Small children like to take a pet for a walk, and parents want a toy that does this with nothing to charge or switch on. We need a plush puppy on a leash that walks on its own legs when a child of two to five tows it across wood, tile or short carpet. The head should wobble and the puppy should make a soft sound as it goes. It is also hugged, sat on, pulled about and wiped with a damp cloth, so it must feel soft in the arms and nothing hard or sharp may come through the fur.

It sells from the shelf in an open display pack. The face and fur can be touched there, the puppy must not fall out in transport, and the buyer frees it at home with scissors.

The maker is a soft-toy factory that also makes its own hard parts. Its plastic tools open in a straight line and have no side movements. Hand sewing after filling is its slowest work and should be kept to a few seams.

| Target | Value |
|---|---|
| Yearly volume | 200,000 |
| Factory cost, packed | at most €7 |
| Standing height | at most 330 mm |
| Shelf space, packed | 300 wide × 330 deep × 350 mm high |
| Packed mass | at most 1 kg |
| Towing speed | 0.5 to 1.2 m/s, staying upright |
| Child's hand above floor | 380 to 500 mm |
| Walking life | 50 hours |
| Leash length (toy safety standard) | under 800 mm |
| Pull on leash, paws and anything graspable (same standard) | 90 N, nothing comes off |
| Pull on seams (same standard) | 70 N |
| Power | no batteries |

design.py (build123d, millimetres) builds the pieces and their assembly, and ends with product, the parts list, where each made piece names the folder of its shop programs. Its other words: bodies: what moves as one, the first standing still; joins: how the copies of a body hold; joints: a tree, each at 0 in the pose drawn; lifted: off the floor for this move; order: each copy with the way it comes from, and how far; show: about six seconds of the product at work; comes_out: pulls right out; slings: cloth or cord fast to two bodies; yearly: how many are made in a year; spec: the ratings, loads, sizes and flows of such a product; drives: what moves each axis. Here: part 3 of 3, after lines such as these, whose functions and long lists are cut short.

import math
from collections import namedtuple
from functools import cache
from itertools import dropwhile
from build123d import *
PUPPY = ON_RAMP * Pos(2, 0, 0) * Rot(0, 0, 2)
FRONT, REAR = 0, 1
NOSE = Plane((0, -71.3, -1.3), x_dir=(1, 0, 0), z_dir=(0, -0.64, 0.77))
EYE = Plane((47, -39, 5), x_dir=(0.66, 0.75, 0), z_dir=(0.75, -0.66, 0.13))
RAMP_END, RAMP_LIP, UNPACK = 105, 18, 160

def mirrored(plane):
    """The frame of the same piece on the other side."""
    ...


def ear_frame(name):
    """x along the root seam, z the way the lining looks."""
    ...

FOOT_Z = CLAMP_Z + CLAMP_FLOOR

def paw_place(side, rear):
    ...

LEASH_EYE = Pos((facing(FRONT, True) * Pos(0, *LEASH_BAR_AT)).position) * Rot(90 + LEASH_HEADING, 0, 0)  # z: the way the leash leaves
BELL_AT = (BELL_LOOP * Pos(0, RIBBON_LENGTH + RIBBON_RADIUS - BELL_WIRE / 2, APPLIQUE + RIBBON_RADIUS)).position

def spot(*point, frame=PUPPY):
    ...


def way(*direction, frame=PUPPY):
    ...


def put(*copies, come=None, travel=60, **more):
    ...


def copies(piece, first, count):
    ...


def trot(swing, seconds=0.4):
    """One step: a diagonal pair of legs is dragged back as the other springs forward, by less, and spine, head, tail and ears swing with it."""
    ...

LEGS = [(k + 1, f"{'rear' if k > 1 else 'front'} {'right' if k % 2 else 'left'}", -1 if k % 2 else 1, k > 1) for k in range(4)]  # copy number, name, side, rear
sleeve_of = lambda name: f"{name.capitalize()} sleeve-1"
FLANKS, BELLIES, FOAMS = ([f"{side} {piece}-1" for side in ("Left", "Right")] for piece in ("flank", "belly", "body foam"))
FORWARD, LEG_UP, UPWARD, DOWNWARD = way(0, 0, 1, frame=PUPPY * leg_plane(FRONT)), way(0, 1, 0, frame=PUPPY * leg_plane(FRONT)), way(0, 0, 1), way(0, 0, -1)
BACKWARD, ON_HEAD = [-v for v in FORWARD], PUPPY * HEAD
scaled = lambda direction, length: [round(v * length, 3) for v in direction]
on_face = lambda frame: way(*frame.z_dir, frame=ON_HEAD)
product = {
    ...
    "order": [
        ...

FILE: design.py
        *(put(half, path=[scaled(way(side, 0, 0), 20), scaled(LEG_UP, 140)]) for half, side in zip(FOAMS, (1, -1))),
        put("Torso filling-1", come=UPWARD, travel=200),  # wrapped round the foam
        {"group": "head skin", "steps": [
            put("Forehead-1"),
            *(step for k, side, eye in ((1, "Left", EYE), (2, "Right", mirrored(EYE))) for step in (
                {"group": f"{side.lower()} face", "steps": [put(f"{side} cheek-1"), *(put(copy, in_place="threaded") for copy in (f"{side} eye-1", f"{side} iris-1", f"{side} eye white-1", f"Glint-{k}", f"Spark-{k}", f"{side} brow-1"))]},
                put(f"@{side.lower()} face", come=on_face(eye)))),
            {"group": "snout", "steps": [put("Muzzle-1"), put("Lip line-1", in_place="threaded"), put("Nose filling-1", come=on_face(NOSE)), put("Nose-1", come=on_face(NOSE))]},
            *(put(copy, come=way(0, -1, 0, frame=ON_HEAD)) for copy in ("Jaw-1", "Tongue-1", "@snout")),
            *(put(f"{side} nape-1", come=way(0, 1, 0, frame=ON_HEAD)) for side in ("Right", "Left")),
            *(put(f"{side} {ply}-1", come=on_face(ear_frame(side.lower()))) for side in ("Left", "Right") for ply in ("ear", "ear lining")),
            put("Throat-1", come=DOWNWARD)]},
        {"group": "skin", "steps": [
            put(BELLIES[1]), put(BELLIES[0], come=way(1, 0, 0)),
            put(FLANKS[1], come=way(-1, 0, 0)), put("Care label-1", come=way(0, 1, 0)), put(FLANKS[0], come=way(1, 0, 0)),
            put("Tail stem-1", come=UPWARD), put("Tail filling-1", come=way(-1, 0, 0)), put("Tail tuft-1", come=way(-1, 0, 0)),
            *(put(sleeve_of(name), come=way(side, 0, 0)) for _, name, side, _ in LEGS),
            put("Neck-1", come=UPWARD), put("@head skin", come=UPWARD)]},
        put("@skin", come=UPWARD, travel=200),  # the belly seam is still open from neck to rump; the legs are bent together and fed down their sleeves
        put(*copies("Paw shell", 1, 4), come=DOWNWARD),  # once each hem is drawn in under its clamp by a gathering thread
        *(step for k, name, _, _ in LEGS for step in ({"group": f"{name} base", "steps": [put(f"Paw base-{k}"), put(f"Sole-{k}", come=UPWARD)]}, put(f"@{name} base", come=DOWNWARD))),
        put(*copies("Screw", 9, 8), come=DOWNWARD),
        *(put(f"{name} filling-1", come=way(0, 1, 0), travel=240) for name in ("Head", "Neck")),  # blown in through the nape seam; it and the belly seam are then closed by hand
        put("Collar-1", come=way(0, -1, 0)),  # laid round the neck and sewn shut behind it
        put("Tray ramp-1", come=DOWNWARD), put(*copies("Ankle tie", 1, 4), in_place="tied"),  # knotted while the ramp's underside is open
        put("Tray-1", come=[0, 0, -1], travel=UNPACK),
    ],
    "show": [{"move": {"unpack": UNPACK}, "seconds": 1.2}, *(trot((-1) ** step) for step in range(11)), trot(0)],
    "spec": {"loads": [{"on": "Chest cap-1", "newtons": 90, "way": way(0, -1, 0.7), "at": spot(0, 0, 0, frame=PUPPY * LEASH_EYE)},  # the toy standard's pull: on the leash, on the bell, and along a leg
                       {"on": "Bell-1", "newtons": 90, "way": [0, 0, -1], "at": spot(*BELL_AT)},
                       {"on": "Paw shell-1", "newtons": 90, "way": [-v for v in LEG_UP], "at": spot(0, 0, FOOT_Z, frame=PUPPY * paw_place(1, FRONT))}],
             "grams": 860},
}
